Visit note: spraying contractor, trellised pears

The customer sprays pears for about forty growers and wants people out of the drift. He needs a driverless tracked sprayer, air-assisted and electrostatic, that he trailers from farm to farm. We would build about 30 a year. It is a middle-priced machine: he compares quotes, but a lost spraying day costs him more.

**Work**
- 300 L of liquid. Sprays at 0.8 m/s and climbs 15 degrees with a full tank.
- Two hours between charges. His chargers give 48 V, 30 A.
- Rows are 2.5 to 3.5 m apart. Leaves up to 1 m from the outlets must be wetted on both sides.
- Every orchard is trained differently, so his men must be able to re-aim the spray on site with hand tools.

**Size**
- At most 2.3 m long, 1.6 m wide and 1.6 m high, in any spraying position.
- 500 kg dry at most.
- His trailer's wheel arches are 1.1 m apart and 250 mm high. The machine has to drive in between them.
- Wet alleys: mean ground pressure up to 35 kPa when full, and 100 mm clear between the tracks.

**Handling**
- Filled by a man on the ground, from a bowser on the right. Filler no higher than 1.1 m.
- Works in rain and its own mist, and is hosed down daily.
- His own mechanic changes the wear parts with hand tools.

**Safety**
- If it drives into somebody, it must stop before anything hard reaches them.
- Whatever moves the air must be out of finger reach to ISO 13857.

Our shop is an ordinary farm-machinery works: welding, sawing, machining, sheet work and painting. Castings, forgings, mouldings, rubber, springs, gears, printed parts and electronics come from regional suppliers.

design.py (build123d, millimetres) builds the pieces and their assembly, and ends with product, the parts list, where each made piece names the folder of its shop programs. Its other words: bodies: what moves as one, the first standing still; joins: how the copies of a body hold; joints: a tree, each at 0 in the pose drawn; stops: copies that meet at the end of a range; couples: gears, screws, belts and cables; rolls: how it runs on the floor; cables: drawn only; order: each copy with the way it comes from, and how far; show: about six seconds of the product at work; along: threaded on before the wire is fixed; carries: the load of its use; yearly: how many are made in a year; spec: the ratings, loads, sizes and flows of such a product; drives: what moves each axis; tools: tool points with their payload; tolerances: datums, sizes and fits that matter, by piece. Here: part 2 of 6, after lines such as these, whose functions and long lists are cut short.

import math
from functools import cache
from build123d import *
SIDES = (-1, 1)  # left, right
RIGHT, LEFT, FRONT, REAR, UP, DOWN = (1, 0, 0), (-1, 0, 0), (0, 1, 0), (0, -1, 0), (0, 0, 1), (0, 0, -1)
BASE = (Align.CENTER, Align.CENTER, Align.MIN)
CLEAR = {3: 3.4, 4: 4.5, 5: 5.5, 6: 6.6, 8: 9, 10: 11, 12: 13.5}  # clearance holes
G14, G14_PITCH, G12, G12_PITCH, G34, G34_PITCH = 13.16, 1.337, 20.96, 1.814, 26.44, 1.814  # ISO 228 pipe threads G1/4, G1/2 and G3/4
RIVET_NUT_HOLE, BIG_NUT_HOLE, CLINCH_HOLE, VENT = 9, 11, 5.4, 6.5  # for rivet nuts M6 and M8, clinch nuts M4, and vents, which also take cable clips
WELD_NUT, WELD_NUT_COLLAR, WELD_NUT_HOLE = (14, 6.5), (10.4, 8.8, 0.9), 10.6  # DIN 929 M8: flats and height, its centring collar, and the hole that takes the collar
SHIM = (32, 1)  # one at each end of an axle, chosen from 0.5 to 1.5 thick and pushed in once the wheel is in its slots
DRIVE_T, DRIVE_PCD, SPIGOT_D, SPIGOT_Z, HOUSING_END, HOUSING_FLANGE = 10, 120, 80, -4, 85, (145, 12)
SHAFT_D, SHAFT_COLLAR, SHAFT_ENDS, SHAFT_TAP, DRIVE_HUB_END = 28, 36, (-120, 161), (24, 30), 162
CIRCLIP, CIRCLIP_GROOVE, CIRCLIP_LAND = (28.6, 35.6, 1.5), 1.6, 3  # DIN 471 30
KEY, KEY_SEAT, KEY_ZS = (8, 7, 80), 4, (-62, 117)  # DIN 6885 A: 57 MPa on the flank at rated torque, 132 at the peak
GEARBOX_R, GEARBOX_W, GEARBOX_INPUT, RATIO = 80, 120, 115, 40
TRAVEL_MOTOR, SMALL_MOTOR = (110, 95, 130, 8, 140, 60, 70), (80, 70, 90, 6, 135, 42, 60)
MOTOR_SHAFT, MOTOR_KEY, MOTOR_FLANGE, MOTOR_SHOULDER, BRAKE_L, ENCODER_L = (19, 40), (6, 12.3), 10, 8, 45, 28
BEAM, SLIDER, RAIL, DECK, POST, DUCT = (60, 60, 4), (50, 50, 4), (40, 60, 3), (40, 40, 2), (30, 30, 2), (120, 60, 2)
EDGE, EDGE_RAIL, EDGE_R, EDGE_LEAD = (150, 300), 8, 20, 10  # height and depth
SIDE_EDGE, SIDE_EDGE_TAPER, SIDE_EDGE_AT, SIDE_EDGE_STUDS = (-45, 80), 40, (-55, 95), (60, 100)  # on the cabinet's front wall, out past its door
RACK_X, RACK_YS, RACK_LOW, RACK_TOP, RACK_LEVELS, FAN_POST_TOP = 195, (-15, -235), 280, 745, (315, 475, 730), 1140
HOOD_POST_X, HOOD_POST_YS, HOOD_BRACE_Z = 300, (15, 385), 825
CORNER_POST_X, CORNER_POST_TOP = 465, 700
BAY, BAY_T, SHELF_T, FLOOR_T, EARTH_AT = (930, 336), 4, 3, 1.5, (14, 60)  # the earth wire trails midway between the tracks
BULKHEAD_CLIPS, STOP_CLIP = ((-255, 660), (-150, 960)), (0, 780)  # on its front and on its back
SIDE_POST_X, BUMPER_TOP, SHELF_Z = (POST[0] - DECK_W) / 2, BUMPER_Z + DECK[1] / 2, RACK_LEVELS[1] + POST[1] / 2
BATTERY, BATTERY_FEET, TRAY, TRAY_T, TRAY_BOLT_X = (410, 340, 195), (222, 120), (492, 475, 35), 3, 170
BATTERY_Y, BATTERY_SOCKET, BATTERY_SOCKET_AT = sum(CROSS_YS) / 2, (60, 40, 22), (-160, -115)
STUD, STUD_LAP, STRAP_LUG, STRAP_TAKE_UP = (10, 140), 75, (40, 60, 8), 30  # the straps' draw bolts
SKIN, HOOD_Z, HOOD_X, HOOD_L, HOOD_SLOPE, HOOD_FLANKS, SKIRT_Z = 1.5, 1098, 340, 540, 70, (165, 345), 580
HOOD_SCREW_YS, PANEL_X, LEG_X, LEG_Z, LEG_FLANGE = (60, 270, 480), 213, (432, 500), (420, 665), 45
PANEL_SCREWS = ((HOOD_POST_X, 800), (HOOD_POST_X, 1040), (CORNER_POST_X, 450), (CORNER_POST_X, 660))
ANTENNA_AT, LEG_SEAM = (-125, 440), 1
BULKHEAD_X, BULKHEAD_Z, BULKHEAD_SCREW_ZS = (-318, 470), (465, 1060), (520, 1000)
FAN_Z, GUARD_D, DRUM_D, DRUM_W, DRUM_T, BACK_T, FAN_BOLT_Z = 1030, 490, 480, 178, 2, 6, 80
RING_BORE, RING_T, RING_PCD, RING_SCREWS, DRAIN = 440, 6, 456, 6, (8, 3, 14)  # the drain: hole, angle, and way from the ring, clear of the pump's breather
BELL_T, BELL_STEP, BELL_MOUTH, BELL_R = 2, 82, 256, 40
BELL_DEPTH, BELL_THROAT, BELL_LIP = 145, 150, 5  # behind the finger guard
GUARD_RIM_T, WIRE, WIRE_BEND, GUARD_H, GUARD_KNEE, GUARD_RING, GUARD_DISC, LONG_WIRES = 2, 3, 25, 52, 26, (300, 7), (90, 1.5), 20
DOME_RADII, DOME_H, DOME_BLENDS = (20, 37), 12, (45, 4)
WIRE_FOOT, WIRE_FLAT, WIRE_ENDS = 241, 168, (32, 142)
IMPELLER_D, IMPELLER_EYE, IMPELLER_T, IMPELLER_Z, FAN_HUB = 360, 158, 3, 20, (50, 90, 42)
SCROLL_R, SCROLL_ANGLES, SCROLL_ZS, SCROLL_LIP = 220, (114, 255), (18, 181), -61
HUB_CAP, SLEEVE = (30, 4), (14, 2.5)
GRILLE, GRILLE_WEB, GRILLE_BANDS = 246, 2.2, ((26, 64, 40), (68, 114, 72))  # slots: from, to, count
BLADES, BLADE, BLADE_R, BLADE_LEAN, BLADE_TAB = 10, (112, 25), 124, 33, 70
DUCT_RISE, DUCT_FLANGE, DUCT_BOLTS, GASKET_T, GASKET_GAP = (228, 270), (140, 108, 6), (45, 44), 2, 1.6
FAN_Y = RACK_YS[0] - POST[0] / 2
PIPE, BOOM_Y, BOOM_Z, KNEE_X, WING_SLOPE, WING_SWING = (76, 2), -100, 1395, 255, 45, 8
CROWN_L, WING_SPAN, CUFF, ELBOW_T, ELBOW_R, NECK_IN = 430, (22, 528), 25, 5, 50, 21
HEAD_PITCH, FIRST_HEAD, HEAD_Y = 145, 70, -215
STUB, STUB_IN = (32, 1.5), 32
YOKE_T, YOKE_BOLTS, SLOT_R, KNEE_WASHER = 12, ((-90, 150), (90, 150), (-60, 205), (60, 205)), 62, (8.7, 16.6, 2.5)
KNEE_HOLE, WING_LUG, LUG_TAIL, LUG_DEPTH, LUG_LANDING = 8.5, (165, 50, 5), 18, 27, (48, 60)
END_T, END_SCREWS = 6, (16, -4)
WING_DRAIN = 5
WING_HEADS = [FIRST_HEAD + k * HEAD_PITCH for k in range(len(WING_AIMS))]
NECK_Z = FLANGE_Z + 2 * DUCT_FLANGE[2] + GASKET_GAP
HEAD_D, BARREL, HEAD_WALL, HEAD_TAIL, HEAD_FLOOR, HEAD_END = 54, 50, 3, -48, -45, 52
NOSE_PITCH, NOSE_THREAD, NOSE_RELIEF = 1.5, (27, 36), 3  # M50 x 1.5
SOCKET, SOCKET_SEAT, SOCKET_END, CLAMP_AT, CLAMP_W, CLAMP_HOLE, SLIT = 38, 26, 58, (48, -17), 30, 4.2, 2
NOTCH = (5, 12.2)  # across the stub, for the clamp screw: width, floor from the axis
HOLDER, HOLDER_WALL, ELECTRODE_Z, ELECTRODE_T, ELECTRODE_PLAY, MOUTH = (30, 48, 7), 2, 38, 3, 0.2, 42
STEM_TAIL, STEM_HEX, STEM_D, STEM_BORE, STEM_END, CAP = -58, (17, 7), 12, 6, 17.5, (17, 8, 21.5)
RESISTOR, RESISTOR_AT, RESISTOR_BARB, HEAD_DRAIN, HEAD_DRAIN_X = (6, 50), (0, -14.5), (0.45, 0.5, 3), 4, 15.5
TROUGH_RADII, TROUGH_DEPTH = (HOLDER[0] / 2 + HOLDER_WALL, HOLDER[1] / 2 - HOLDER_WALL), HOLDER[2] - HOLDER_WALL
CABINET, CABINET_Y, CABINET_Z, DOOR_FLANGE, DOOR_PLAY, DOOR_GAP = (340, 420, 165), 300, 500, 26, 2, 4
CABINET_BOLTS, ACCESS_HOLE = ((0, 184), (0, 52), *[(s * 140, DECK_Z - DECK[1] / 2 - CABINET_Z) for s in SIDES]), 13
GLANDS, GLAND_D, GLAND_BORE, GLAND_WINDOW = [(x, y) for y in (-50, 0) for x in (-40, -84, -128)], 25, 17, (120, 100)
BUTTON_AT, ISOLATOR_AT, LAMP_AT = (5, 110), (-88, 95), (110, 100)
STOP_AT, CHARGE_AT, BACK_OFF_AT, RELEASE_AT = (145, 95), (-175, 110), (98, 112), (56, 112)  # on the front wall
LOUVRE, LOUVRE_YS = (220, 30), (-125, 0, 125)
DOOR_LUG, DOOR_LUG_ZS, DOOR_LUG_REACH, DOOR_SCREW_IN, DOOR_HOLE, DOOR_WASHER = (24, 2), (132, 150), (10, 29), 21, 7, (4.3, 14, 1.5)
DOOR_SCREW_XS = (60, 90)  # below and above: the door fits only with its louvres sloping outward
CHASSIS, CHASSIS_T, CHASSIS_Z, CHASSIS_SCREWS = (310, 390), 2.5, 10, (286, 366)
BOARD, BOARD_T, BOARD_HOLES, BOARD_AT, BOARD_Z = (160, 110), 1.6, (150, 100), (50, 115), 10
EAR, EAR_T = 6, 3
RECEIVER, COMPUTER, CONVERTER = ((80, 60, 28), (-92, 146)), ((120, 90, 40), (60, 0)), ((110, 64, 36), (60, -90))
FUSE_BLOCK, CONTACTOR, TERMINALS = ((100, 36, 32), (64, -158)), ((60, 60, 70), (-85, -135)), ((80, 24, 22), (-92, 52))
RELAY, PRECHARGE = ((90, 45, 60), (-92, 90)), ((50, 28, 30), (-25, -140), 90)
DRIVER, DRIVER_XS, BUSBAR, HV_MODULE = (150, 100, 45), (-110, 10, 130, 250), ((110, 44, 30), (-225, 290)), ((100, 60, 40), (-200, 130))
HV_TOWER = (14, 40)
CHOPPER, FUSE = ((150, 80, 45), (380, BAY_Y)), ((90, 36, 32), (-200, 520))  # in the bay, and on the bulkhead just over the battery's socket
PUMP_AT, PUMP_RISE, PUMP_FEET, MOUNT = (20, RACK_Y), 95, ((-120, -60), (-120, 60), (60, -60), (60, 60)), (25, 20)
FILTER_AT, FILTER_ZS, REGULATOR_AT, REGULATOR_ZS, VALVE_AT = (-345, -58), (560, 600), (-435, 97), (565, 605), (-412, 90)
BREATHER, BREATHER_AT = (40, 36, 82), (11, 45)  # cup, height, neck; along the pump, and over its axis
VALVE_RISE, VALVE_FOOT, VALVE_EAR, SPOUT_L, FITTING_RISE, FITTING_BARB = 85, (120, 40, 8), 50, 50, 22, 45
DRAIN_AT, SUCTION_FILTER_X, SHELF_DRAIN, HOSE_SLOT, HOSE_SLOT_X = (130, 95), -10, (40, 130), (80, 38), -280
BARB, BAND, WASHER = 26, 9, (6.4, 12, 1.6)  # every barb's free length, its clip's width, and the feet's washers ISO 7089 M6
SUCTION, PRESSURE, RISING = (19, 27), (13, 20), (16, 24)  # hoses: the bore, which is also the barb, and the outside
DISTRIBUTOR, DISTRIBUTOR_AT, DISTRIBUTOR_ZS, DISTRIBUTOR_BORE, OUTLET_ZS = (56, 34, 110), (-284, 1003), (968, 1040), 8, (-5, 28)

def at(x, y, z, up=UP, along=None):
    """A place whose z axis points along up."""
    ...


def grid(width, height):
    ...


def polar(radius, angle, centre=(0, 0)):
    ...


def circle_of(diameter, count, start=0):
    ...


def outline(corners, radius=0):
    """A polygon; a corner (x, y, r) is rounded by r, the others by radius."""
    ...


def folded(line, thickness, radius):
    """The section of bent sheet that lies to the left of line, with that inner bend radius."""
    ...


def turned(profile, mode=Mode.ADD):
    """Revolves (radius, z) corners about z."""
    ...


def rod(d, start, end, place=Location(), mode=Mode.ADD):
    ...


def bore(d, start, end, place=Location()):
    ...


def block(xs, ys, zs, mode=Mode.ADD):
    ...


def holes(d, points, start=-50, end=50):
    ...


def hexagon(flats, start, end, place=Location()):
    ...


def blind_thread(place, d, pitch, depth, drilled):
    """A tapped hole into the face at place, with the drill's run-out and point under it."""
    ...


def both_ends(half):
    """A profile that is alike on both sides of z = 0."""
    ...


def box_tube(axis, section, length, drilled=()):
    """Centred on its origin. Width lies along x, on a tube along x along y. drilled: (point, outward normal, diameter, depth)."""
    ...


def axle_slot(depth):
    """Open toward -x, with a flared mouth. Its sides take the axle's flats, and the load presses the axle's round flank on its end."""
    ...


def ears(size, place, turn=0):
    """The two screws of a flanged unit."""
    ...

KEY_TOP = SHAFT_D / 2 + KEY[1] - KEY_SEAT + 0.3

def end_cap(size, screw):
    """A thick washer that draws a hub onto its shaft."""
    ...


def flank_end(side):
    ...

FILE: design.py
def make_right_rear_panel():
    """x across, y up from the ground, z aft."""
    x, z = flank_end(1)
    with BuildPart() as panel:
        extrude(outline([(PANEL_X, HOOD_Z + SKIN), (HOOD_X + SKIN, HOOD_Z + SKIN), (x + SKIN, HOOD_Z + z), (PANEL_X, HOOD_Z + z)], 2), amount=SKIN)
        holes(CLEAR[6], PANEL_SCREWS[:2])
    return panel.part


def make_right_leg():
    """Runs on down from the panel and is flanged forward."""
    (x, z), edge = flank_end(1), LEG_X[1] - SKIN - 2
    top = HOOD_Z + z - LEG_SEAM
    with BuildPart() as leg:
        extrude(outline([(LEG_X[0], top, 2), (x + SKIN, top, 2), (edge - 3, LEG_Z[1] + 6), (edge - 3, LEG_Z[1]), (edge, LEG_Z[1]), (edge, LEG_Z[0]), (LEG_X[0], LEG_Z[0], 4)]), amount=SKIN)
        extrude(Plane.XZ.offset(-LEG_Z[1]) * folded([(LEG_X[1], -LEG_FLANGE), (LEG_X[1], SKIN), (edge - 10, SKIN)], SKIN, 2), amount=LEG_Z[1] - LEG_Z[0])
        holes(CLEAR[6], PANEL_SCREWS[2:])
    return leg.part


def make_left_rear_panel():
    x, z = flank_end(-1)
    with BuildPart() as panel:
        extrude(outline([(-PANEL_X, HOOD_Z + SKIN), (-HOOD_X - SKIN, HOOD_Z + SKIN), (x - SKIN, HOOD_Z + z), (-PANEL_X, HOOD_Z + z)], 3), amount=SKIN)
        holes(CLEAR[6], [(-HOOD_POST_X, z) for z in DISTRIBUTOR_ZS])
    return panel.part


def make_bulkhead():
    """Keeps splashes from the tank off the drivers; the cables pass under it. x across, y up from the ground."""
    (left, right), (low, top) = BULKHEAD_X, BULKHEAD_Z
    with BuildPart() as wall:
        extrude(outline([(left, low), (right, low), (right, CORNER_POST_TOP - 20), (HOOD_X, top), (left, top)], 8), amount=SKIN)
        holes(CLEAR[6], [(s * HOOD_POST_X, z) for s in SIDES for z in BULKHEAD_SCREW_ZS])
        holes(VENT, [*BULKHEAD_CLIPS, STOP_CLIP])
        holes(CLINCH_HOLE, ears(*FUSE))
    return wall.part


DISTRIBUTOR_SCREWS = [(-HOOD_POST_X - DISTRIBUTOR_AT[0], z - DISTRIBUTOR_AT[1]) for z in DISTRIBUTOR_ZS]
GALLERY = (11.5, 100)
GAUGE_PORT = at(DISTRIBUTOR_BORE, DISTRIBUTOR[2] / 2, DISTRIBUTOR[1] / 2, FRONT)


def make_distributor():
    """G1/2 inlet from below, a G1/4 outlet for each end of the boom's ring main, and the pressure sensor's G1/4 port on top. x across, y up, z aft."""
    width, depth, height = DISTRIBUTOR
    inlet = at(DISTRIBUTOR_BORE, -height / 2, depth / 2, REAR)
    with BuildPart() as body:
        Box(width, height, depth, align=BASE)
        blind_thread(inlet, G12, G12_PITCH, 14, 20)
        blind_thread(inlet, GALLERY[0], 0, 1, GALLERY[1])
        bore(G14, -11, 0, GAUGE_PORT)
        bore(11.8, -16, 0, GAUGE_PORT)
        for y in OUTLET_ZS:
            bore(G14, depth - 11, depth, Pos(DISTRIBUTOR_BORE, y))
            bore(11.8, depth / 2, depth, Pos(DISTRIBUTOR_BORE, y))
        holes(CLEAR[6], DISTRIBUTOR_SCREWS)
    return body.part


# ---------------------------------------------------------------- fan: x across, y up, z aft from the back plate's front face

RING_HOLES = circle_of(RING_PCD, RING_SCREWS, 3)
FAN_BOLTS = grid(2 * RACK_X, 2 * FAN_BOLT_Z)
RING_Z = BACK_T + DRUM_W
GUARD_Z = RING_Z + RING_T + BELL_T + GUARD_RIM_T


def make_fan_back_plate():
    with BuildPart() as plate:
        rod(GUARD_D, 0, BACK_T)
        holes(SMALL_MOTOR[1] + 0.3, [(0, 0)])
        holes(6, circle_of(SMALL_MOTOR[2], 4, 45))  # M6
        holes(WELD_NUT_HOLE, [*FAN_BOLTS, *YOKE_BOLTS])
    return plate.part


DUCT_AT = FAN_Y - BOOM_Y - BACK_T
DUCT_HALF_ANGLE = math.degrees(math.asin((DUCT[0] / 2 + 0.2) / (DRUM_D / 2 - DRUM_T)))


def make_fan_drum():
    """Rolled, with its seam and a drain at the bottom; the duct's opening is on top."""
    with BuildPart() as drum:
        rod(DRUM_D, 0, DRUM_W)
        bore(DRUM_D - 2 * DRUM_T, 0, DRUM_W)
        wedge = outline([(0, 0), polar(DRUM_D, 90 - DUCT_HALF_ANGLE), polar(DRUM_D, 90 + DUCT_HALF_ANGLE)])
        extrude(Pos(0, 0, DUCT_AT) * wedge, amount=DUCT[1] / 2 + 0.2, both=True, mode=Mode.SUBTRACT)
        bore(DRAIN[0], 0, DRUM_D, Pos(0, 0, DRUM_W - DRAIN[2]) * Rot(0, 0, DRAIN[1]) * Rot(90, 0, 0))
    return drum.part


SCROLL_CENTRE = polar(DRUM_D / 2 - DRUM_T - SCROLL_R, SCROLL_ANGLES[1])
SCROLL_START = polar(SCROLL_R - DRUM_T, SCROLL_ANGLES[0], SCROLL_CENTRE)
SCROLL_NOSE = (SCROLL_LIP, SCROLL_START[1] + (SCROLL_LIP - SCROLL_START[0]) * math.tan(math.radians(SCROLL_ANGLES[0] - 90)))
SCROLL_TOP = math.sqrt((DRUM_D / 2 - DRUM_T) ** 2 - (SCROLL_LIP - DRUM_T) ** 2)


def make_fan_scroll():
    """Makes a volute of the drum: its tongue stands beside the duct, 25 from the wheel, and it opens anticlockwise to the drum's wall."""
    sector = outline([SCROLL_CENTRE, *[polar(DRUM_D, a, SCROLL_CENTRE) for a in (SCROLL_ANGLES[0], sum(SCROLL_ANGLES) / 2, SCROLL_ANGLES[1])]])
    tongue = folded([SCROLL_START, SCROLL_NOSE, (SCROLL_LIP, SCROLL_TOP)], DRUM_T, DRUM_T)
    with BuildPart() as scroll:
        with BuildSketch(Plane.XY.offset(SCROLL_ZS[0])):
            with Locations(SCROLL_CENTRE):
                Circle(SCROLL_R)
                Circle(SCROLL_R - DRUM_T, mode=Mode.SUBTRACT)
            add(sector, mode=Mode.INTERSECT)
            add(tongue)
        extrude(amount=SCROLL_ZS[1] - SCROLL_ZS[0])
    return scroll.part


def make_fan_ring():
    with BuildPart() as ring:
        rod(GUARD_D, 0, RING_T)
        holes(RING_BORE, [(0, 0)])
        holes(6, RING_HOLES)  # M6
    return ring.part


def make_fan_duct():
    return box_tube("Z", DUCT, DUCT_RISE[1] - DUCT_RISE[0])


def duct_flange(thickness, hole):
    with BuildPart() as flange:
        with BuildSketch():
            RectangleRounded(*DUCT_FLANGE[:2], 8)
            RectangleRounded(DUCT[0] - 2 * DUCT[2], DUCT[1] - 2 * DUCT[2], DUCT[2], mode=Mode.SUBTRACT)
        extrude(amount=thickness)
        holes(hole, grid(2 * DUCT_BOLTS[0], 2 * DUCT_BOLTS[1]))
    return flange.part


def make_duct_flange():
    return duct_flange(DUCT_FLANGE[2], 6)  # M6


def make_neck_flange():
    return duct_flange(DUCT_FLANGE[2], CLEAR[6])


def make_duct_gasket():
    """A washer in each hole takes the screw's force and leaves the rubber squeezed by a fifth."""
    return duct_flange(GASKET_T, 12.5)


def make_inlet_bell():
    """z = 0 is the end that dips into the impeller's eye. It narrows twice; the ledge between carries the finger guard."""
    throat, mouth, ledge, face = BELL_THROAT / 2, BELL_MOUTH / 2, BELL_DEPTH - BELL_STEP, BELL_DEPTH
    inside = [(throat - BELL_LIP, BELL_T), (throat, BELL_T, 2 * BELL_T), (throat, ledge + BELL_T, BELL_R + BELL_T), (mouth, ledge + BELL_T, 2 * BELL_T),
              (mouth, face + BELL_T, BELL_R + BELL_T), (GUARD_D / 2, face + BELL_T)]
    outside = [(GUARD_D / 2, face), (mouth + BELL_T, face, BELL_R), (mouth + BELL_T, ledge, 3 * BELL_T), (throat + BELL_T, ledge, BELL_R),
               (throat + BELL_T, 0, 3 * BELL_T), (throat - BELL_LIP, 0)]
    with BuildPart() as bell:
        turned(inside + outside)
        holes(CLEAR[6], RING_HOLES, 0, 2 * face)
    return bell.part


def make_finger_guard():
    with BuildPart() as guard:
        with BuildSketch():
            Circle(GRILLE / 2)
            for start, stop, count in GRILLE_BANDS:
                half = [(r, math.pi * r / count - GRILLE_WEB / 2) for r in (start, stop)]
                with PolarLocations(0, count):
                    add(outline([*half, *[(r, -y) for r, y in half[::-1]]]), mode=Mode.SUBTRACT)
        extrude(amount=BELL_T)
    return guard.part


def motor_keyway(length):
    """DIN 6885, for the motors' 19 mm shaft."""
    block((0, MOTOR_KEY[1]), (-MOTOR_KEY[0] / 2, MOTOR_KEY[0] / 2), (0, length), Mode.SUBTRACT)


def make_fan_hub():
    """The welded wheel is balanced on this hub to ISO 21940 G6.3, by grinding the rims of disc and shroud."""
    boss, flange, end = FAN_HUB
    shaft = MOTOR_SHAFT[0] / 2 + 0.01
    with BuildPart() as hub:
        turned([(shaft + 0.5, MOTOR_SHOULDER), (flange / 2, MOTOR_SHOULDER), (flange / 2, IMPELLER_Z), (boss / 2, IMPELLER_Z), (boss / 2, end - 3), (boss / 2 - 3, end),
                (shaft + 0.5, end), (shaft, end - 0.5), (shaft, MOTOR_SHOULDER + 0.5)])
        motor_keyway(end)
        holes(6, circle_of((boss + flange) / 2, 4, 45))  # M6
    return hub.part


def make_hub_cap():
    return end_cap(HUB_CAP, 6)


BLADE_PLACES = [Rot(0, 0, 360 * k / BLADES) * Pos(BLADE_R, 0) * Rot(0, 0, -BLADE_LEAN) for k in range(BLADES)]


def impeller_plate(hole):
    with BuildPart() as plate:
        with BuildSketch():
            Circle(IMPELLER_D / 2)
            Circle(hole / 2, mode=Mode.SUBTRACT)
            with Locations(BLADE_PLACES):
                Rectangle(BLADE_TAB + 0.3, IMPELLER_T + 0.3, mode=Mode.SUBTRACT)
        extrude(amount=IMPELLER_T)
        if hole < FAN_HUB[1]:
            holes(CLEAR[6], circle_of(sum(FAN_HUB[:2]) / 2, 4, 45))
    return plate.part


def make_impeller_disc():
    return impeller_plate(FAN_HUB[0] + 0.2)


def make_impeller_shroud():
    return impeller_plate(IMPELLER_EYE)


def make_impeller_blade():
    """A tab at each end sets it in disc and shroud."""
    with BuildPart() as blade:
        with BuildSketch():
            Rectangle(*BLADE)
            Rectangle(BLADE_TAB, BLADE[1] + 2 * IMPELLER_T)
        extrude(amount=IMPELLER_T / 2, both=True)
    return blade.part


WIRE_ANGLES = [360 * k / (3 * LONG_WIRES) for k in range(3 * LONG_WIRES)]


def make_guard_rim():
    with BuildPart() as rim:
        rod(GUARD_D, 0, GUARD_RIM_T)
        holes(RING_BORE, [(0, 0)])
        holes(CLEAR[6], RING_HOLES)
        holes(WIRE + 0.2, [polar(WIRE_FOOT, a) for a in WIRE_ANGLES])
    return rim.part


def wire_corners(end):
    """A guard wire as (radius, height) from the rim inward."""
    return [(WIRE_FOOT, 0.2 - GUARD_RIM_T), (WIRE_FOOT, GUARD_KNEE), (WIRE_FLAT, GUARD_H), (end, GUARD_H)]


def guard_wire(end):
    with BuildPart() as wire:
        with BuildLine(Plane.XZ):
            FilletPolyline(*wire_corners(end), radius=WIRE_BEND)
        with BuildSketch(Plane.XY.offset(wire_corners(end)[0][1])):
            with Locations((WIRE_FOOT, 0)):
                Circle(WIRE / 2)
        sweep()
    return wire.part


def make_long_guard_wire():
    return guard_wire(WIRE_ENDS[0])


def make_short_guard_wire():
    return guard_wire(WIRE_ENDS[1])


def make_guard_ring():
    with BuildPart() as ring:
        rod(sum(GUARD_RING), 0, GUARD_RIM_T)
        holes(GUARD_RING[0] - GUARD_RING[1], [(0, 0)])
    return ring.part


def make_guard_disc():
    """A shallow dome with a flat rim; z = 0 is its crown."""
    (d, t), (knee, foot), (crown, blend) = GUARD_DISC, DOME_RADII, DOME_BLENDS
    shift = t * math.tan(math.atan2(DOME_H, foot - knee) / 2)
    with BuildPart() as disc:
        turned([(0, t), (knee, t, crown), (foot, DOME_H + t, blend + t), (d / 2, DOME_H + t), (d / 2, DOME_H), (foot + shift, DOME_H, blend), (knee + shift, 0, crown + t), (0, 0)])
    return disc.part


# ---------------------------------------------------------------- boom: the air pipe carries the heads

def air_pipe(start, end, stubs, neck=False):
    with BuildPart() as pipe:
        with BuildSketch(Plane.YZ.offset(start)):
            Circle(PIPE[0] / 2)
            Circle(PIPE[0] / 2 - PIPE[1], mode=Mode.SUBTRACT)
        extrude(amount=end - start)
        for x in stubs:
            bore(STUB[0] + 0.3, 0, PIPE[0], at(x, 0, 0, REAR))
        if neck:
            with BuildSketch():
                RectangleRounded(DUCT[0] + 0.4, DUCT[1] + 0.4, 2 * DUCT[2] + 0.2)
            extrude(amount=-PIPE[0], mode=Mode.SUBTRACT)
    return pipe.part


def make_crown_pipe():
    return air_pipe(-CROWN_L / 2, CROWN_L / 2, (-HEAD_PITCH, 0, HEAD_PITCH), neck=True)


def make_wing_pipe():
    return air_pipe(*WING_SPAN, WING_HEADS)


def make_boom_neck():
    return box_tube("Z", DUCT, BOOM_Z - NECK_IN - NECK_Z)


STUB_L = BOOM_Y - STUB_IN - HEAD_Y - SOCKET_SEAT


def make_air_stub():
    """The head's clamp screw lies in the notch: it keeps the head on and ends its swing."""
    middle = CLAMP_AT[0] - SOCKET_SEAT
    with BuildPart() as stub:
        rod(STUB[0], 0, STUB_L)
        bore(STUB[0] - 2 * STUB[1], 0, STUB_L)
        block((-STUB[0], STUB[0]), (NOTCH[1], STUB[0]), (middle - NOTCH[0] / 2, middle + NOTCH[0] / 2), Mode.SUBTRACT)
    return stub.part


def make_boom_yoke():
    """Bolted to the fan's back plate; it carries both wings. x across, y up from the fan's axis."""
    knee = (KNEE_X, BOOM_Z - FAN_Z)
    tip = polar(SLOT_R + 20, -WING_SLOPE, knee)
    half = [(108, 132, 10), (128, 200, 40), (KNEE_X - 5, knee[1] - 52, 20), (*polar(28, -90 - WING_SLOPE, tip), 10), (*polar(28, 90 - WING_SLOPE, tip), 14),
            (KNEE_X, knee[1] + 32, 22), (70, 228, 60)]
    with BuildPart() as yoke:
        with BuildSketch():
            add(outline([*half, *[(-x, y, r) for x, y, r in half[::-1]]]))
            for side in SIDES:
                arc = [polar(SLOT_R, -WING_SLOPE + a, knee) for a in (-WING_SWING, 0, WING_SWING)]
                SlotArc(Edge.make_three_point_arc(*[(side * x, y) for x, y in arc]), KNEE_HOLE, mode=Mode.SUBTRACT)
        extrude(amount=YOKE_T)
        holes(KNEE_HOLE, [(s * KNEE_X, knee[1]) for s in SIDES])
        holes(CLEAR[8], YOKE_BOLTS)
    return yoke.part


def make_wing_lug():
    """A channel, in the wing's frame: x runs from the knee. Its flanges clear the hose and then land on the pipe."""
    length, width, thick = WING_LUG
    face, landing = FAN_Y - BOOM_Y, math.sqrt((PIPE[0] / 2) ** 2 - (width / 2 - thick) ** 2)
    with BuildPart() as lug:
        extrude(Plane.YZ.offset(-LUG_TAIL) * folded([(landing, -width / 2), (face, -width / 2), (face, width / 2), (landing, width / 2)], thick, thick), amount=LUG_TAIL + length)
        relief = [(-LUG_TAIL, landing), (LUG_LANDING[1], landing), (LUG_LANDING[0], face - LUG_DEPTH, 10), (-LUG_TAIL, face - LUG_DEPTH)]
        extrude(outline(relief), amount=width, both=True, mode=Mode.SUBTRACT)
        for x in (0, SLOT_R):
            bore(WELD_NUT_HOLE, 0, 2 * face, at(x, 0, 0, FRONT))
    return lug.part


def make_wing_end_plate():
    """Shuts the pipe and carries the flushing strainer; x runs outward."""
    with BuildPart() as plate:
        rod(PIPE[0] + 8, 0, END_T)
        holes(6, [(x, 0) for x in END_SCREWS])  # M6
        holes(WING_DRAIN, [(PIPE[1] + (WING_DRAIN - PIPE[0]) / 2, 0)])  # at the pipe's lowest point; the air blows it clear
    return plate.part


def head_room():
    """The housing's inside, with the holes for the nozzle's stem and the resistor, and a drain on each side."""
    r = BARREL / 2 - HEAD_WALL
    with BuildPart() as room:
        turned([(0, HEAD_FLOOR), (r - 3, HEAD_FLOOR, 1.5), (r - 0.6, HEAD_TAIL + 20, 30), (r, ELECTRODE_Z), (0, ELECTRODE_Z)])
        rod(G14 + 0.34, HEAD_TAIL, HEAD_FLOOR)
        rod(RESISTOR[0] + 0.2, HEAD_TAIL, HEAD_FLOOR, Pos(*RESISTOR_AT))
        for side in SIDES:
            rod(HEAD_DRAIN, HEAD_TAIL, HEAD_FLOOR, Pos(side * HEAD_DRAIN_X, 0))
    return room.part


def socket_room():
    """The seat for the stub, the air's way in, and the slit."""
    air, seat = STUB[0] / 2 - STUB[1], STUB[0] / 2 + 0.1
    with BuildPart() as room:
        revolve(outline([(0, 0), (air - 0.4, 0), (air, SOCKET_SEAT), (seat, SOCKET_SEAT), (seat, SOCKET_END), (0, SOCKET_END)]), Axis.Y)
        block((-SLIT / 2, SLIT / 2), (SOCKET_SEAT + 8, SOCKET_END), (CLAMP_AT[1] - 7, 0))
    return room.part


def make_head_housing():
    """The air comes in by the slit socket, which clamps on the stub and sets the aim."""
    r, rooms = BARREL / 2, [head_room(), socket_room()]
    clamp = at(0, *CLAMP_AT, RIGHT)
    with BuildPart() as housing:
        turned([(0, HEAD_TAIL), (11, HEAD_TAIL), (r - 3.5, HEAD_TAIL + 0.3, 4), (r - 0.6, HEAD_TAIL + 20, 33), (r, NOSE_THREAD[0] - 3), (r, ELECTRODE_Z - 1),
                (r - 1, ELECTRODE_Z), (0, ELECTRODE_Z)])
        rod(SOCKET, 0, SOCKET_END, at(0, 0, 0, FRONT))
        revolve(clamp * (Plane.XZ * outline(both_ends([(0, CLAMP_W / 2), (4.7, CLAMP_W / 2), (5, 0.5)]))), Axis.Z.located(clamp))
        add(rooms, mode=Mode.SUBTRACT)
        pins = both_ends([(0, CLAMP_W / 2), (CLAMP_HOLE / 2 + 0.15, CLAMP_W / 2), (CLAMP_HOLE / 2, 0.5)])
        revolve(clamp * (Plane.XZ * outline(pins)), Axis.Z.located(clamp), mode=Mode.SUBTRACT)
    return housing.part


def make_deflector():
    """Screws on the housing's nose by hand; it centres the ring's holder and clamps it."""
    r, (low, high), top = HEAD_D / 2, NOSE_THREAD, ELECTRODE_Z + HOLDER[2]
    nose, pocket = BARREL / 2, HOLDER[1] / 2 + 0.2
    with BuildPart() as deflector:
        turned([(nose, low + 0.3), (nose + 0.3, low), (r, low), (r, HEAD_END - 2), (r - 2, HEAD_END), (r - 4, HEAD_END), (MOUTH / 2, top + 2), (MOUTH / 2, top), (pocket, top),
                (pocket, high + NOSE_RELIEF), (nose + 0.2, high + NOSE_RELIEF), (nose + 0.2, high), (nose, high)])
    return deflector.part


def make_ring_holder():
    """The ring is potted in its trough, 2 mm inside the plastic all round: no wet face is live."""
    (inner, outer, height), (near, far) = HOLDER, TROUGH_RADII
    with BuildPart() as holder:
        turned([(inner / 2, 0), (outer / 2, 0), (outer / 2, height - 0.4), (outer / 2 - 0.4, height), (inner / 2 + 1, height), (inner / 2, height - 1)])
        turned([(near, 0), (far, 0), (far, TROUGH_DEPTH), (near, TROUGH_DEPTH)], Mode.SUBTRACT)
    return holder.part


def make_induction_ring():
    """Its lead is soldered on before it is potted."""
    with BuildPart() as ring:
        rod(2 * (TROUGH_RADII[1] - ELECTRODE_PLAY), 0, ELECTRODE_T)
        bore(2 * (TROUGH_RADII[0] + ELECTRODE_PLAY), 0, ELECTRODE_T)
    return ring.part


STEM_COLLAR = HEAD_FLOOR + STEM_HEX[1]
STEM_THREADS = ((G14, G14_PITCH, STEM_TAIL, HEAD_FLOOR - 2), (STEM_D, 1, STEM_END - 1.5, CAP[1] - 2))


def make_nozzle_stem():
    """From hexagon bar. The valve, screwed on its G1/4 tail with thread sealant, clamps it in the housing."""
    with BuildPart() as stem:
        turned([(0, STEM_TAIL), (G14 / 2 - 1, STEM_TAIL), (G14 / 2, STEM_TAIL + 1), (G14 / 2, HEAD_FLOOR), (STEM_D / 2, HEAD_FLOOR), (STEM_D / 2, STEM_END - 2.3),
                (STEM_D / 2 - 0.8, STEM_END - 1.5), (STEM_D / 2 - 0.8, STEM_END), (0, STEM_END)])
        hexagon(STEM_HEX[0], HEAD_FLOOR, STEM_COLLAR)
        bore(STEM_BORE, STEM_TAIL, STEM_END)
    return stem.part


def make_tip_cap():
    """M12 x 1; it clamps the tip's flange on the stem. A 17 mm socket reaches it through the ring, with nothing taken off."""
    flats, low, top = CAP
    with BuildPart() as cap:
        hexagon(flats, low, top - 3)
        turned([(0, top - 3), (flats / 2 - 0.5, top - 3), (flats / 2 - 0.5, top - 2), (flats / 2 - 2.5, top), (0, top)])
        turned([(0, low), (STEM_D / 2, low), (STEM_D / 2, STEM_END + 0.3), (5.5, STEM_END + 0.3), (5.5, top - 2), (3.1, top - 2), (3.1, top), (0, top)], Mode.SUBTRACT)
    return cap.part


# ---------------------------------------------------------------- cabinet

def pan(width, height, depth):
    """Four walls bent up from a floor at z = 0; the corners and their reliefs are TIG welded shut and dressed, but drawn open"""
    bend = 2 * SKIN
    for plane, across, along in ((Plane.XZ, width, height), (Plane.YZ, height, width)):
        extrude(plane * folded([(-across / 2, depth), (-across / 2, 0), (across / 2, 0), (across / 2, depth)], SKIN, SKIN), amount=along / 2 - bend, both=True)
    for side in SIDES:
        block((side * width / 2, side * (width / 2 - SKIN)), (SKIN + 0.2 - height / 2, height / 2 - SKIN - 0.2), (bend + 1, depth))
        block((SKIN + 0.2 - width / 2, width / 2 - SKIN - 0.2), (side * height / 2, side * (height / 2 - SKIN)), (bend + 1, depth))


BUTTON_PLACE, ISOLATOR_PLACE = (at(CABINET[0] / 2, *p, RIGHT) for p in (BUTTON_AT, ISOLATOR_AT))
STOP_PLACE, *FRONT_PLACES = (at(-CABINET[0] / 2, *p, LEFT) for p in (STOP_AT, CHARGE_AT, BACK_OFF_AT, RELEASE_AT))
PANEL_PLACES = (ISOLATOR_PLACE, STOP_PLACE, at(LAMP_AT[0], CABINET[1] / 2, LAMP_AT[1], FRONT), *FRONT_PLACES)
SIDE_EDGE_PLACE = at(-CABINET[0] / 2, *SIDE_EDGE_AT, LEFT, UP)
DOOR_LUGS = [Pos(side * x, wall * (CABINET[1] / 2 - SKIN)) * Rot(0, 0, 90 + 90 * wall) for wall, x in zip(SIDES, DOOR_SCREW_XS) for side in SIDES]
DOOR_Z = CABINET[2] + DOOR_GAP + SKIN
DOOR_SCREWS = [lug * Pos(0, DOOR_SCREW_IN, DOOR_Z) for lug in DOOR_LUGS]


def make_cabinet():
    with BuildPart() as cabinet:
        pan(*CABINET)
        holes(CLEAR[6], CABINET_BOLTS)
        holes(GLAND_D + 0.5, GLANDS)
        holes(7.1, grid(*CHASSIS_SCREWS))  # clinch standoffs
        for place, d in ((BUTTON_PLACE, 16.5), *[(p, 22.5) for p in PANEL_PLACES], (SIDE_EDGE_PLACE, EDGE_LEAD + 0.5)):
            bore(d, -SKIN, 0, place)
        for stud in grid(*SIDE_EDGE_STUDS):
            bore(CLEAR[6], -SKIN, 0, SIDE_EDGE_PLACE * Pos(*stud))
    return cabinet.part


def make_door_lug():
    """Welded inside the cabinet's wall at y = 0, with z as the cabinet's. It leans clear of the gasket, and the door seats on it with the foam squeezed by a third."""
    (width, thick), seat = DOOR_LUG, DOOR_Z - SKIN
    line = [*[(y, seat) for y in DOOR_LUG_REACH[::-1]], *[(0, z) for z in DOOR_LUG_ZS[::-1]]]
    with BuildPart() as lug:
        extrude(Plane.YZ * folded(line, thick, thick), amount=width / 2, both=True)
        holes(CLINCH_HOLE, [(0, DOOR_SCREW_IN)], 0, seat)
    return lug.part


def make_cabinet_door():
    """A lid whose flanges lap the cabinet loosely; its screws draw it straight onto the gasket. z = 0 is its outer face."""
    width, height = (size + 2 * (SKIN + DOOR_PLAY) for size in CABINET[:2])
    with BuildPart() as door:
        pan(width, height, DOOR_FLANGE)
        with BuildSketch():
            with Locations([(0, y) for y in LOUVRE_YS]):
                RectangleRounded(*LOUVRE, 2)
        extrude(amount=SKIN, mode=Mode.SUBTRACT)
        holes(DOOR_HOLE, [(screw.position.X, -screw.position.Y) for screw in DOOR_SCREWS])
    return door.part


def make_door_gasket():
    with BuildPart() as gasket:
        with BuildSketch():
            RectangleRounded(CABINET[0] + 2 * DOOR_PLAY, CABINET[1] + 2 * DOOR_PLAY, 2)
            RectangleRounded(CABINET[0] - 10, CABINET[1] - 10, 2, mode=Mode.SUBTRACT)
        extrude(amount=1.5 * DOOR_GAP)
    return gasket.part


CABINET_UNITS = (RECEIVER, COMPUTER, CONVERTER, FUSE_BLOCK, CONTACTOR, TERMINALS, RELAY, PRECHARGE)
UNIT_SCREWS = [p for unit in CABINET_UNITS for p in ears(*unit)]
BOARD_SCREWS = [(BOARD_AT[0] + x, BOARD_AT[1] + y) for x, y in grid(*BOARD_HOLES)]


def make_mounting_plate():
    """The cabinet's four screws are reached through it: to change the left track, the wired cabinet is lifted on its cables."""
    with BuildPart() as plate:
        with BuildSketch():
            RectangleRounded(*CHASSIS, 5)
            with Locations([tuple(sum(c) / len(GLANDS) for c in zip(*GLANDS))]):
                RectangleRounded(*GLAND_WINDOW, 15, mode=Mode.SUBTRACT)
            with Locations(DOOR_LUGS):  # notches to pass them
                RectangleRounded(DOOR_LUG[0] + 8, 2 * DOOR_LUG_REACH[1] + 6, 3, mode=Mode.SUBTRACT)
        extrude(amount=CHASSIS_T)
        holes(CLEAR[4], grid(*CHASSIS_SCREWS))
        holes(CLINCH_HOLE, UNIT_SCREWS)
        holes(ACCESS_HOLE, CABINET_BOLTS)
        holes(4.2, BOARD_SCREWS)  # clinch standoffs
    return plate.part


def make_control_board():
    with BuildPart() as board:
        Box(*BOARD, BOARD_T, align=BASE)
        holes(3.2, grid(*BOARD_HOLES))
    return board.part


# ---------------------------------------------------------------- bought parts

# Bought units have their outer sizes and mountings; their teeth, balls, windings and passages are left out
EARTH_TERMINAL, TERMINAL_H = (6, 12, 14, 6), 7  # screw, eye, reach, barrel


def ring_of(inner, outer, height):
    with BuildPart() as ring:
        rod(outer, 0, height)
        bore(inner, 0, height)
    return ring.part


@cache
def hex_bolt(d, length):
    """ISO 4017"""
    flats, height = {8: (13, 5.3), 10: (16, 6.4), 12: (18, 7.5), 16: (24, 10)}[d]
    with BuildPart() as bolt:
        hexagon(flats, 0, height)
        rod(d, -length, 0)
    return bolt.part


@cache
def cap_screw(d, length):
    """ISO 4762"""
    with BuildPart() as screw:
        rod({4: 7, 6: 10, 8: 13, 10: 16}[d], 0, d)
        rod(d, -length, 0)
        extrude(Pos(0, 0, d / 2) * outline(circle_of(0.92 * d, 6)), amount=d, mode=Mode.SUBTRACT)
    return screw.part


@cache
def dome_screw(d, length):
    """ISO 7380; M3 is ISO 7045"""
    head, height = {3: (5.6, 2.4), 4: (7.6, 2.2), 6: (10.5, 3.3)}[d]
    with BuildPart() as screw:
        turned([(0, -length), (d / 2, -length), (d / 2, 0), (head / 2, 0), (head / 2, height / 4), (head / 4, height), (0, height)])
        extrude(Pos(0, 0, height / 3) * outline(circle_of(0.7 * d, 6)), amount=d, mode=Mode.SUBTRACT)
    return screw.part


@cache
def nut(d, flats, height):
    with BuildPart() as body:
        hexagon(flats, 0, height)
        bore(d, 0, height)
    return body.part


@cache
def weld_nut():
    outside, inside, height = WELD_NUT_COLLAR
    with BuildPart() as body:
        add(nut(8, *WELD_NUT))
        rod(outside, -height, 0)
        bore(inside, -height, 0)
    return body.part


def make_clinch_nut():
    with BuildPart() as body:
        turned([(2, -0.9), (2.7, -0.9), (2.7, 0), (3.95, 0), (3.95, 2), (2, 2)])
    return body.part


def rivet_nut(d, hole):
    with BuildPart() as body:
        turned([(d / 2, 0), (hole / 2, 0), (hole / 2, -14), (d / 2, -14)])
    return body.part


def bearing_ring(size, outer):
    inside, outside, width = size
    split = inside / 2 + 0.16 * (outside - inside)
    with BuildPart() as ring:
        if outer:
            turned([(split + 0.05, 0.3), (outside / 2 - 4, 0.3), (outside / 2 - 4, 0), (outside / 2, 0), (outside / 2, width), (outside / 2 - 4, width), (outside / 2 - 4, width - 0.3),
                (split + 0.05, width - 0.3)])
        else:
            turned([(inside / 2, 0), (split, 0), (split, width), (inside / 2, width)])
    return ring.part


def lip_seal(inside, outside, width):
    """DIN 3760; the lip is on the side of z = 0."""
    with BuildPart() as seal:
        turned([(inside / 2, 1), (inside / 2 + 2, 1), (inside / 2 + 2, width - 2), (outside / 2 - 2, width - 2), (outside / 2 - 2, 0), (outside / 2, 0), (outside / 2, width),
            (inside / 2 + 1, width), (inside / 2, 2)])
    return seal.part


def make_circlip():
    inner, outer, thick = CIRCLIP
    with BuildPart() as clip:
        rod(outer, 0, thick)
        block((0, outer / 2 + 1.5), (-6.5, 6.5), (0, thick))
        holes(inner, [(0, 0)])
        block((0, outer), (-1.5, 1.5), (0, thick), Mode.SUBTRACT)
        holes(2, [(outer / 2 - 1, s * 4) for s in SIDES])
    return clip.part


def make_axle_shim():
    """Slotted toward +x."""
    with BuildPart() as shim:
        rod(SHIM[0], 0, SHIM[1])
        extrude(Plane.XY.offset(SHIM[1] / 2) * (Rot(0, 0, 180) * axle_slot(SHIM[0] / 2)), amount=SHIM[1], both=True, mode=Mode.SUBTRACT)
    return shim.part


def make_strap_stud():
    """DIN 525; z = 0 is the threaded end."""
    with BuildPart() as stud:
        rod(STUD[0], 0, STUD[1])
    return stud.part


def ring_terminal(screw, eye, reach, barrel):
    """A crimp terminal, 1 thick; its barrel stands up on +x."""
    with BuildPart() as terminal:
        rod(eye, 0, 1)
        block((0, reach), (-1.5, 1.5), (0, 1))
        rod(barrel, 0, TERMINAL_H, Pos(reach, 0))
        holes(CLEAR[screw] - 0.2, [(0, 0)])
    return terminal.part

def cable_clip(eye, wall):
    """Its split barb snaps through a wall under z = 0; the cables run along x."""
    stem, grip = VENT / 2 - 0.1, wall + 0.1
    with BuildPart() as clip:
        turned([(0, 2), (7, 2), (7, 0), (stem, 0), (stem, -grip), (stem + 0.5, -grip), (stem - 1, -grip - 5), (0, -grip - 5)])
        block((-1.5, 1.5), (-VENT, VENT), (-grip - 5, 0), Mode.SUBTRACT)
        rod(eye + 3, -4, 4, at(0, 0, 2 + eye / 2, RIGHT))
        bore(eye - 0.2, -4, 4, at(0, 0, 2 + eye / 2, RIGHT))
    return clip.part


def make_key():
    with BuildPart() as key:
        with BuildSketch():
            SlotOverall(KEY[2], KEY[0])
        extrude(amount=KEY[1])
    return key.part


@cache
def tube_plug(section):
    width, height, wall = section
    with BuildPart() as plug:
        with BuildSketch():
            RectangleRounded(width, height, 2 * wall)
        extrude(amount=3)
        with BuildSketch():
            RectangleRounded(width - 2 * wall, height - 2 * wall, wall)
            RectangleRounded(width - 2 * wall - 4, height - 2 * wall - 4, wall, mode=Mode.SUBTRACT)
        extrude(amount=-12)
    return plug.part


def motor_stator(size):
    """Case and windings; z = 0 is the flange's face."""
    flange, pilot, circle, bolt, length, rotor, stack = size
    with BuildPart() as stator:
        with BuildSketch():
            RectangleRounded(flange, flange, 6)
        extrude(amount=-length)
        holes(3 * bolt, circle_of(circle + bolt, 4, 45), -length, -MOTOR_FLANGE)
        holes(CLEAR[bolt], circle_of(circle, 4, 45))
        rod(pilot, 0, 3)
        block((-14, 14), (0, flange / 2 + 22), (10 - length, 45 - length))  # socket
        bore(25.1, -length + 5 * (size is SMALL_MOTOR), 3)
        bore(rotor + 1, -30.2 - stack, -29.8)
    return stator.part


def motor_rotor(size):
    """Magnet rotor and keyed shaft."""
    length, rotor, stack = size[4:]
    tail, shoulder = (-length + 6, MOTOR_SHOULDER) if size is SMALL_MOTOR else (-length - BRAKE_L - ENCODER_L + 6, 3)
    with BuildPart() as body:
        rod(25, tail, shoulder)
        rod(rotor, -30 - stack, -30)
        rod(MOTOR_SHAFT[0], 0, MOTOR_SHAFT[1])
        block((0, MOTOR_KEY[1] - 0.3), (-MOTOR_KEY[0] / 2, MOTOR_KEY[0] / 2), (12, MOTOR_SHAFT[1] - 3))
        bore(6, MOTOR_SHAFT[1] - 18, MOTOR_SHAFT[1])
    return body.part


def make_motor_brake():
    with BuildPart() as brake:
        turned([(12.6, 0), (49, 0), (49, 4 - BRAKE_L), (45, -BRAKE_L), (12.6, -BRAKE_L)])
    return brake.part


def make_motor_encoder():
    with BuildPart() as encoder:
        turned([(12.6, 0), (36, 0), (36, -ENCODER_L, 5), (0, -ENCODER_L), (0, 5 - ENCODER_L), (12.6, 5 - ENCODER_L)])
        block((-9, 9), (30, 50), (-22, -4))  # socket
    return encoder.part


GEARBOX_MOTOR = at(-GEARBOX_INPUT, 0, -GEARBOX_W / 2, RIGHT, FRONT)


def make_gearbox_case():
    """z = 0 is the output face; the motor comes from -x."""
    flange, pilot, circle = TRAVEL_MOTOR[:3]
    with BuildPart() as case:
        rod(2 * GEARBOX_R, -GEARBOX_W, 0)
        block((-GEARBOX_INPUT, 0), (-flange / 2, flange / 2), ((-GEARBOX_W - flange) / 2, (flange - GEARBOX_W) / 2))
        bore(2 * GEARBOX_R - 20, 12 - GEARBOX_W, -26)
        bore(45.1, -GEARBOX_W, 0)
        bore(SPIGOT_D, SPIGOT_Z - 1, 0)
        for d, start, end in ((pilot + 0.05, 0, 4), (32.1, 0, 60), (42, 19.8, 30.2)):
            bore(d, start, end, GEARBOX_MOTOR)
        holes(10, circle_of(DRIVE_PCD, 4, 45), -22, 0)
        for x, y in circle_of(circle, 4, 45):
            bore(8, 0, 20, GEARBOX_MOTOR * Pos(x, y))
    return case.part


def make_gearbox_output():
    """Hollow shaft and crown wheel."""
    with BuildPart() as output:
        rod(45, -GEARBOX_W - 4, -8)
        rod(56, 12.5 - GEARBOX_W, -26.5)
        rod(132, -47, -27)
        bore(SHAFT_D, -2 * GEARBOX_W, 0)
        block((0, KEY_TOP), (-KEY[0] / 2, KEY[0] / 2), (-2 * GEARBOX_W, 0), Mode.SUBTRACT)
    return output.part


def make_gearbox_input():
    """Quill and pinion."""
    with BuildPart() as quill:
        turned([(0, 42), (MOTOR_SHAFT[0] / 2 + 0.01, 42), (MOTOR_SHAFT[0] / 2 + 0.01, 5), (16, 5), (16, 20), (20, 20), (20, 30), (16, 30), (16, 46), (12, 46), (12, 82), (0, 82)])
        motor_keyway(MOTOR_SHAFT[1])
    return quill.part


def make_battery():
    width, length, height = BATTERY
    with BuildPart() as battery:
        with BuildSketch():
            RectangleRounded(width, length, 10)
        extrude(amount=height)
        block((-BATTERY_FEET[0] - 14, BATTERY_FEET[0] + 14), (-length / 2 + 20, length / 2 - 20), (0, 3))
        with Locations((*BATTERY_SOCKET_AT, height)):
            Box(*BATTERY_SOCKET, align=BASE)
        holes(CLEAR[8], grid(2 * BATTERY_FEET[0], 2 * BATTERY_FEET[1]))
    return battery.part


@cache
def flanged_unit(size, fins=0, studs=0, can=False):
    """A boxed electrical unit with an ear at each end, and cooling fins or terminal studs on top."""
    length, width, height = size
    with BuildPart() as unit:
        with BuildSketch():
            RectangleRounded(length + 4 * EAR, min(width, 40), 4)
        extrude(amount=EAR_T)
        with BuildSketch():
            RectangleRounded(length, width, width / 2 - 1 if can else 3)
        extrude(amount=height - 8 * bool(studs))
        for k in range(fins):
            y = (k + 0.5 - fins / 2) * (width - 8) / fins
            block((-length, length), (y - 2.5, y + 2.5), (height - 8, height), Mode.SUBTRACT)
        for k in range(studs):
            rod(12, 0, height, Pos((k + 0.5 - studs / 2) * length / studs, 0))
        holes(CLEAR[4], ears(size, (0, 0)))
    return unit.part


def make_hv_module():
    """The harness plugs into the tower, which seals on its lead."""
    case = flanged_unit(HV_MODULE[0])
    with BuildPart() as module:
        add(case)
        rod(HV_TOWER[0], 0, HV_MODULE[0][2] + HV_TOWER[1])
    return module.part


def radial(angle, radius, z):
    """A place on an upright round body, looking outward."""
    return Rot(0, 0, angle) * at(radius, 0, z, RIGHT)


def barb(hose, root):
    """It stands free from its root on, along z."""
    rod(hose[0], -6, BARB, root)


PUMP_IN, PUMP_OUT, BREATHER_PORT = at(0, -22, -125, DOWN), at(0, 26, -125, DOWN), at(0, BREATHER_AT[1], -BREATHER_AT[0], FRONT)


def make_pump_case():
    """Three diaphragm heads round the crankcase. z = 0 is the motor's face, the crank lies below it; y is up."""
    with BuildPart() as case:
        block((-45, 45), (-45, 45), (-22, 0))
        rod(96, -125, -22)
        for angle in (90, 200, 340):
            head = Pos(0, 0, -70) * Rot(0, 0, angle) * Rot(0, 90, 0)
            rod(62, 0, 66, head)
            rod(78, 66, 80, head)
        block((-25, 25), (-PUMP_RISE, 0), (-110, -5))
        block((-75, 75), (-PUMP_RISE, 6 - PUMP_RISE), (PUMP_FEET[0][0] - 15, PUMP_FEET[2][0] + 15))
        barb(SUCTION, PUMP_IN)
        barb(PRESSURE, PUMP_OUT)
        bore(G14, -11, 0, BREATHER_PORT)
        bore(SMALL_MOTOR[1] + 0.05, -4, 0)
        bore(34.1, -100, 0)
        bore(56, -80.3, -59.7)
        holes(6, circle_of(SMALL_MOTOR[2], 4, 45), -14, 0)
        for z, x in PUMP_FEET:
            bore(CLEAR[6], 0, 8, at(x, -PUMP_RISE, z, FRONT))
    return case.part


def make_pump_breather():
    """The crankcase's oil expands into its cup."""
    cup, height, neck = BREATHER
    with BuildPart() as breather:
        nipple(G14, 9, 17)
        turned([(0, 0), (7, 0), (7, neck), (cup / 2, neck, 5), (cup / 2, neck + height, 5), (0, neck + height)])
    return breather.part


def make_pump_crank():
    with BuildPart() as crank:
        rod(34, 9, 99)
        rod(44, 60, 80, Pos(4, 0))
        bore(MOTOR_SHAFT[0] + 0.02, 0, 42)
        motor_keyway(MOTOR_SHAFT[1])
    return crank.part


def make_rubber_mount():
    with BuildPart() as mount:
        rod(MOUNT[0], 0, MOUNT[1])
        rod(6, -12, 0)
        bore(6, MOUNT[1] - 12, MOUNT[1])
    return mount.part


FILTER_Z, FILTER_IN, FILTER_OUT = sum(FILTER_ZS) / 2, radial(150, 35, -5), Pos(18, 0, 15)


def make_filter_head():
    lug = -HOOD_POST_X - FILTER_AT[0]
    with BuildPart() as head:
        rod(70, -35, 15)
        block((-15, 15), (0, -FILTER_AT[1]), (-28, 15))
        block((0, lug + 14), (-FILTER_AT[1] - 4, -FILTER_AT[1]), (-30, 30))
        barb(PRESSURE, FILTER_IN)
        barb(RISING, FILTER_OUT)
        for z in FILTER_ZS:
            bore(CLEAR[6], 0, 10, at(lug, -FILTER_AT[1], z - FILTER_Z, REAR))
    return head.part


def make_filter_bowl():
    with BuildPart() as bowl:
        turned([(30, -35), (48, -35, 10), (48, -118, 20), (0, -118), (0, -114), (44, -114, 16), (44, -40), (30, -40)])
    return bowl.part


REGULATOR_Z = sum(REGULATOR_ZS) / 2
REGULATOR_IN, REGULATOR_OUT, SURPLUS_OUT, RELIEF_OUT = (radial(angle, 31, z) for angle, z in ((0, -8), (270, 8), (100, -12), (70, 14)))


def make_regulator_body():
    """It hangs by its left side on an angle, which leaves all four barbs free. The relief valve opens at 8 bar into an outlet of its own."""
    post, back = SIDE_POST_X - REGULATOR_AT[0], HOOD_POST_YS[0] + POST[0] / 2 - REGULATOR_AT[1]
    with BuildPart() as body:
        rod(62, -22, 25)
        extrude(folded([(post - 13, back), (post + 16, back), (post + 16, 15)], 4, 4), amount=30, both=True)
        block((post + 16, 0), (-12, 12), (-20, 20))
        for root in (REGULATOR_IN, REGULATOR_OUT, SURPLUS_OUT, RELIEF_OUT):
            barb(PRESSURE, root)
        for z in REGULATOR_ZS:
            bore(CLEAR[6], 0, 10, at(post, back, z - REGULATOR_Z, FRONT))
    return body.part


def make_regulator_cap():
    with BuildPart() as cap:
        turned([(0, 25), (31, 25), (31, 120, 12), (0, 120)])
    return cap.part


def make_pressure_gauge():
    with BuildPart() as gauge:
        rod(14, 120, 135)
        rod(63, -14, 14, at(0, 0, 160, REAR))
        bore(55, 11, 14, at(0, 0, 160, REAR))
    return gauge.part


def valve_foot(turn):
    length, width, thick = VALVE_FOOT
    extrude(Rot(0, 0, turn) * outline(grid(length, width)[:2] + grid(length, width)[:1:-1], 15), amount=thick)
    holes(CLEAR[6], circle_of(2 * VALVE_EAR, 2, turn))


def valve_body(turn):
    """A foot with two ears, a column and the ball's case; the spindle points along -y."""
    valve_foot(turn)
    rod(36, 0, 60)
    rod(60, -42, 25, at(0, 0, VALVE_RISE, FRONT))
    bore(12.1, 20, 42, at(0, 0, VALVE_RISE, REAR))


COLUMN_BARB, BALL_BARB, SPOUT_END = radial(0, 18, 32), radial(0, 30, VALVE_RISE), VALVE_RISE + SPOUT_L


def make_ball_valve():
    """Fed through its column; both barbs are moulded on, above the bay plate."""
    with BuildPart() as valve:
        valve_body(45)
        barb(SUCTION, COLUMN_BARB)
        barb(SUCTION, BALL_BARB)
        rod(22, 0, 36, at(0, 0, VALVE_RISE, LEFT))
        rod(30, 36, 50, at(0, 0, VALVE_RISE, LEFT))  # blanking cap
    return valve.part


def make_drain_valve():
    """Hangs by its foot, spout down, in the lee of the battery and its cross members, which pass 100 lower."""
    with BuildPart() as valve:
        valve_body(90)
        barb(SUCTION, BALL_BARB)
        rod(G34, VALVE_RISE, SPOUT_END)
        bore(SUCTION[0], VALVE_RISE + 15, SPOUT_END)
    return valve.part


def make_drain_cap():
    """Its seal lies on the spout's end, at z = 0."""
    with BuildPart() as cap:
        hexagon(32, -12, 4)
        bore(G34, -12, 0)
    return cap.part


SUCTION_IN, SUCTION_OUT = (at(-14, s * 48, 58, LEFT) for s in SIDES)


def make_suction_filter():
    """Hangs by its foot inside the rack, after the ball valve, so that the bowl comes off with the tank full."""
    with BuildPart() as body:
        valve_foot(0)
        turned([(0, 0), (34, 0), (34, 78), (40, 78), (40, 94), (33, 94), (31, 150, 14), (0, 150)])
        for root in (SUCTION_IN, SUCTION_OUT):
            with Locations(root * Pos(0, 0, -14)):
                Box(36, 30, 28)  # elbow
            barb(SUCTION, root)
    return body.part


def make_hose_grommet():
    """Its groove takes the bay plate, whose underside is z = 0."""
    length, width = HOSE_SLOT
    with BuildPart() as grommet:
        for rim, start, end in ((3, -2, 0), (0, 0, BAY_T), (3, BAY_T, BAY_T + 2)):
            with BuildSketch(Plane.XY.offset(start)):
                SlotOverall(length + 2 * rim, width + 2 * rim)
                SlotOverall(length - 8, width - 8, mode=Mode.SUBTRACT)
            extrude(amount=end - start)
    return grommet.part


def barb_clip(hose):
    """Worm drive; its housing lies on +x."""
    with BuildPart() as clip:
        rod(hose[1] + 1.2, -BAND / 2, BAND / 2)
        rod(8, -9, 9, at(hose[1] / 2 + 4, 0, 0, FRONT))
        bore(hose[1] - 0.2, -BAND / 2, BAND / 2)
    return clip.part


def make_valve_lever():
    with BuildPart() as lever:
        extrude(Pos(0, 0, VALVE_RISE) * (Plane.XZ.offset(42.5) * outline([(-24, 27), (24, 27), (14, -40), (-14, -40)], 11)), amount=16)
        rod(12, 20.2, 50, at(0, 0, VALVE_RISE, REAR))  # spindle
    return lever.part


NIPPLE_H = 7


def nipple(thread, length, flats):
    """A male thread below z = 0, with a hexagon on it."""
    rod(thread, -length, 0)
    hexagon(flats, 0, NIPPLE_H)


def hose_tail(root, length, flats, d, reach=BARB):
    with BuildPart() as tail:
        nipple(root, length, flats)
        rod(d, NIPPLE_H, NIPPLE_H + reach)
        bore(d - 4, -length, NIPPLE_H + reach)
    return tail.part


def make_sump_tee():
    """G3/4, for the suction hose and the drain hose."""
    with BuildPart() as tee:
        nipple(G34, 12, 32)
        rod(28, 0, FITTING_RISE + 13)
        rod(SUCTION[0], -FITTING_BARB, FITTING_BARB, at(0, 0, FITTING_RISE, RIGHT))
        bore(SUCTION[0] - 4, -FITTING_BARB, FITTING_BARB, at(0, 0, FITTING_RISE, RIGHT))
        bore(20, -12, FITTING_RISE + 9)
    return tee.part
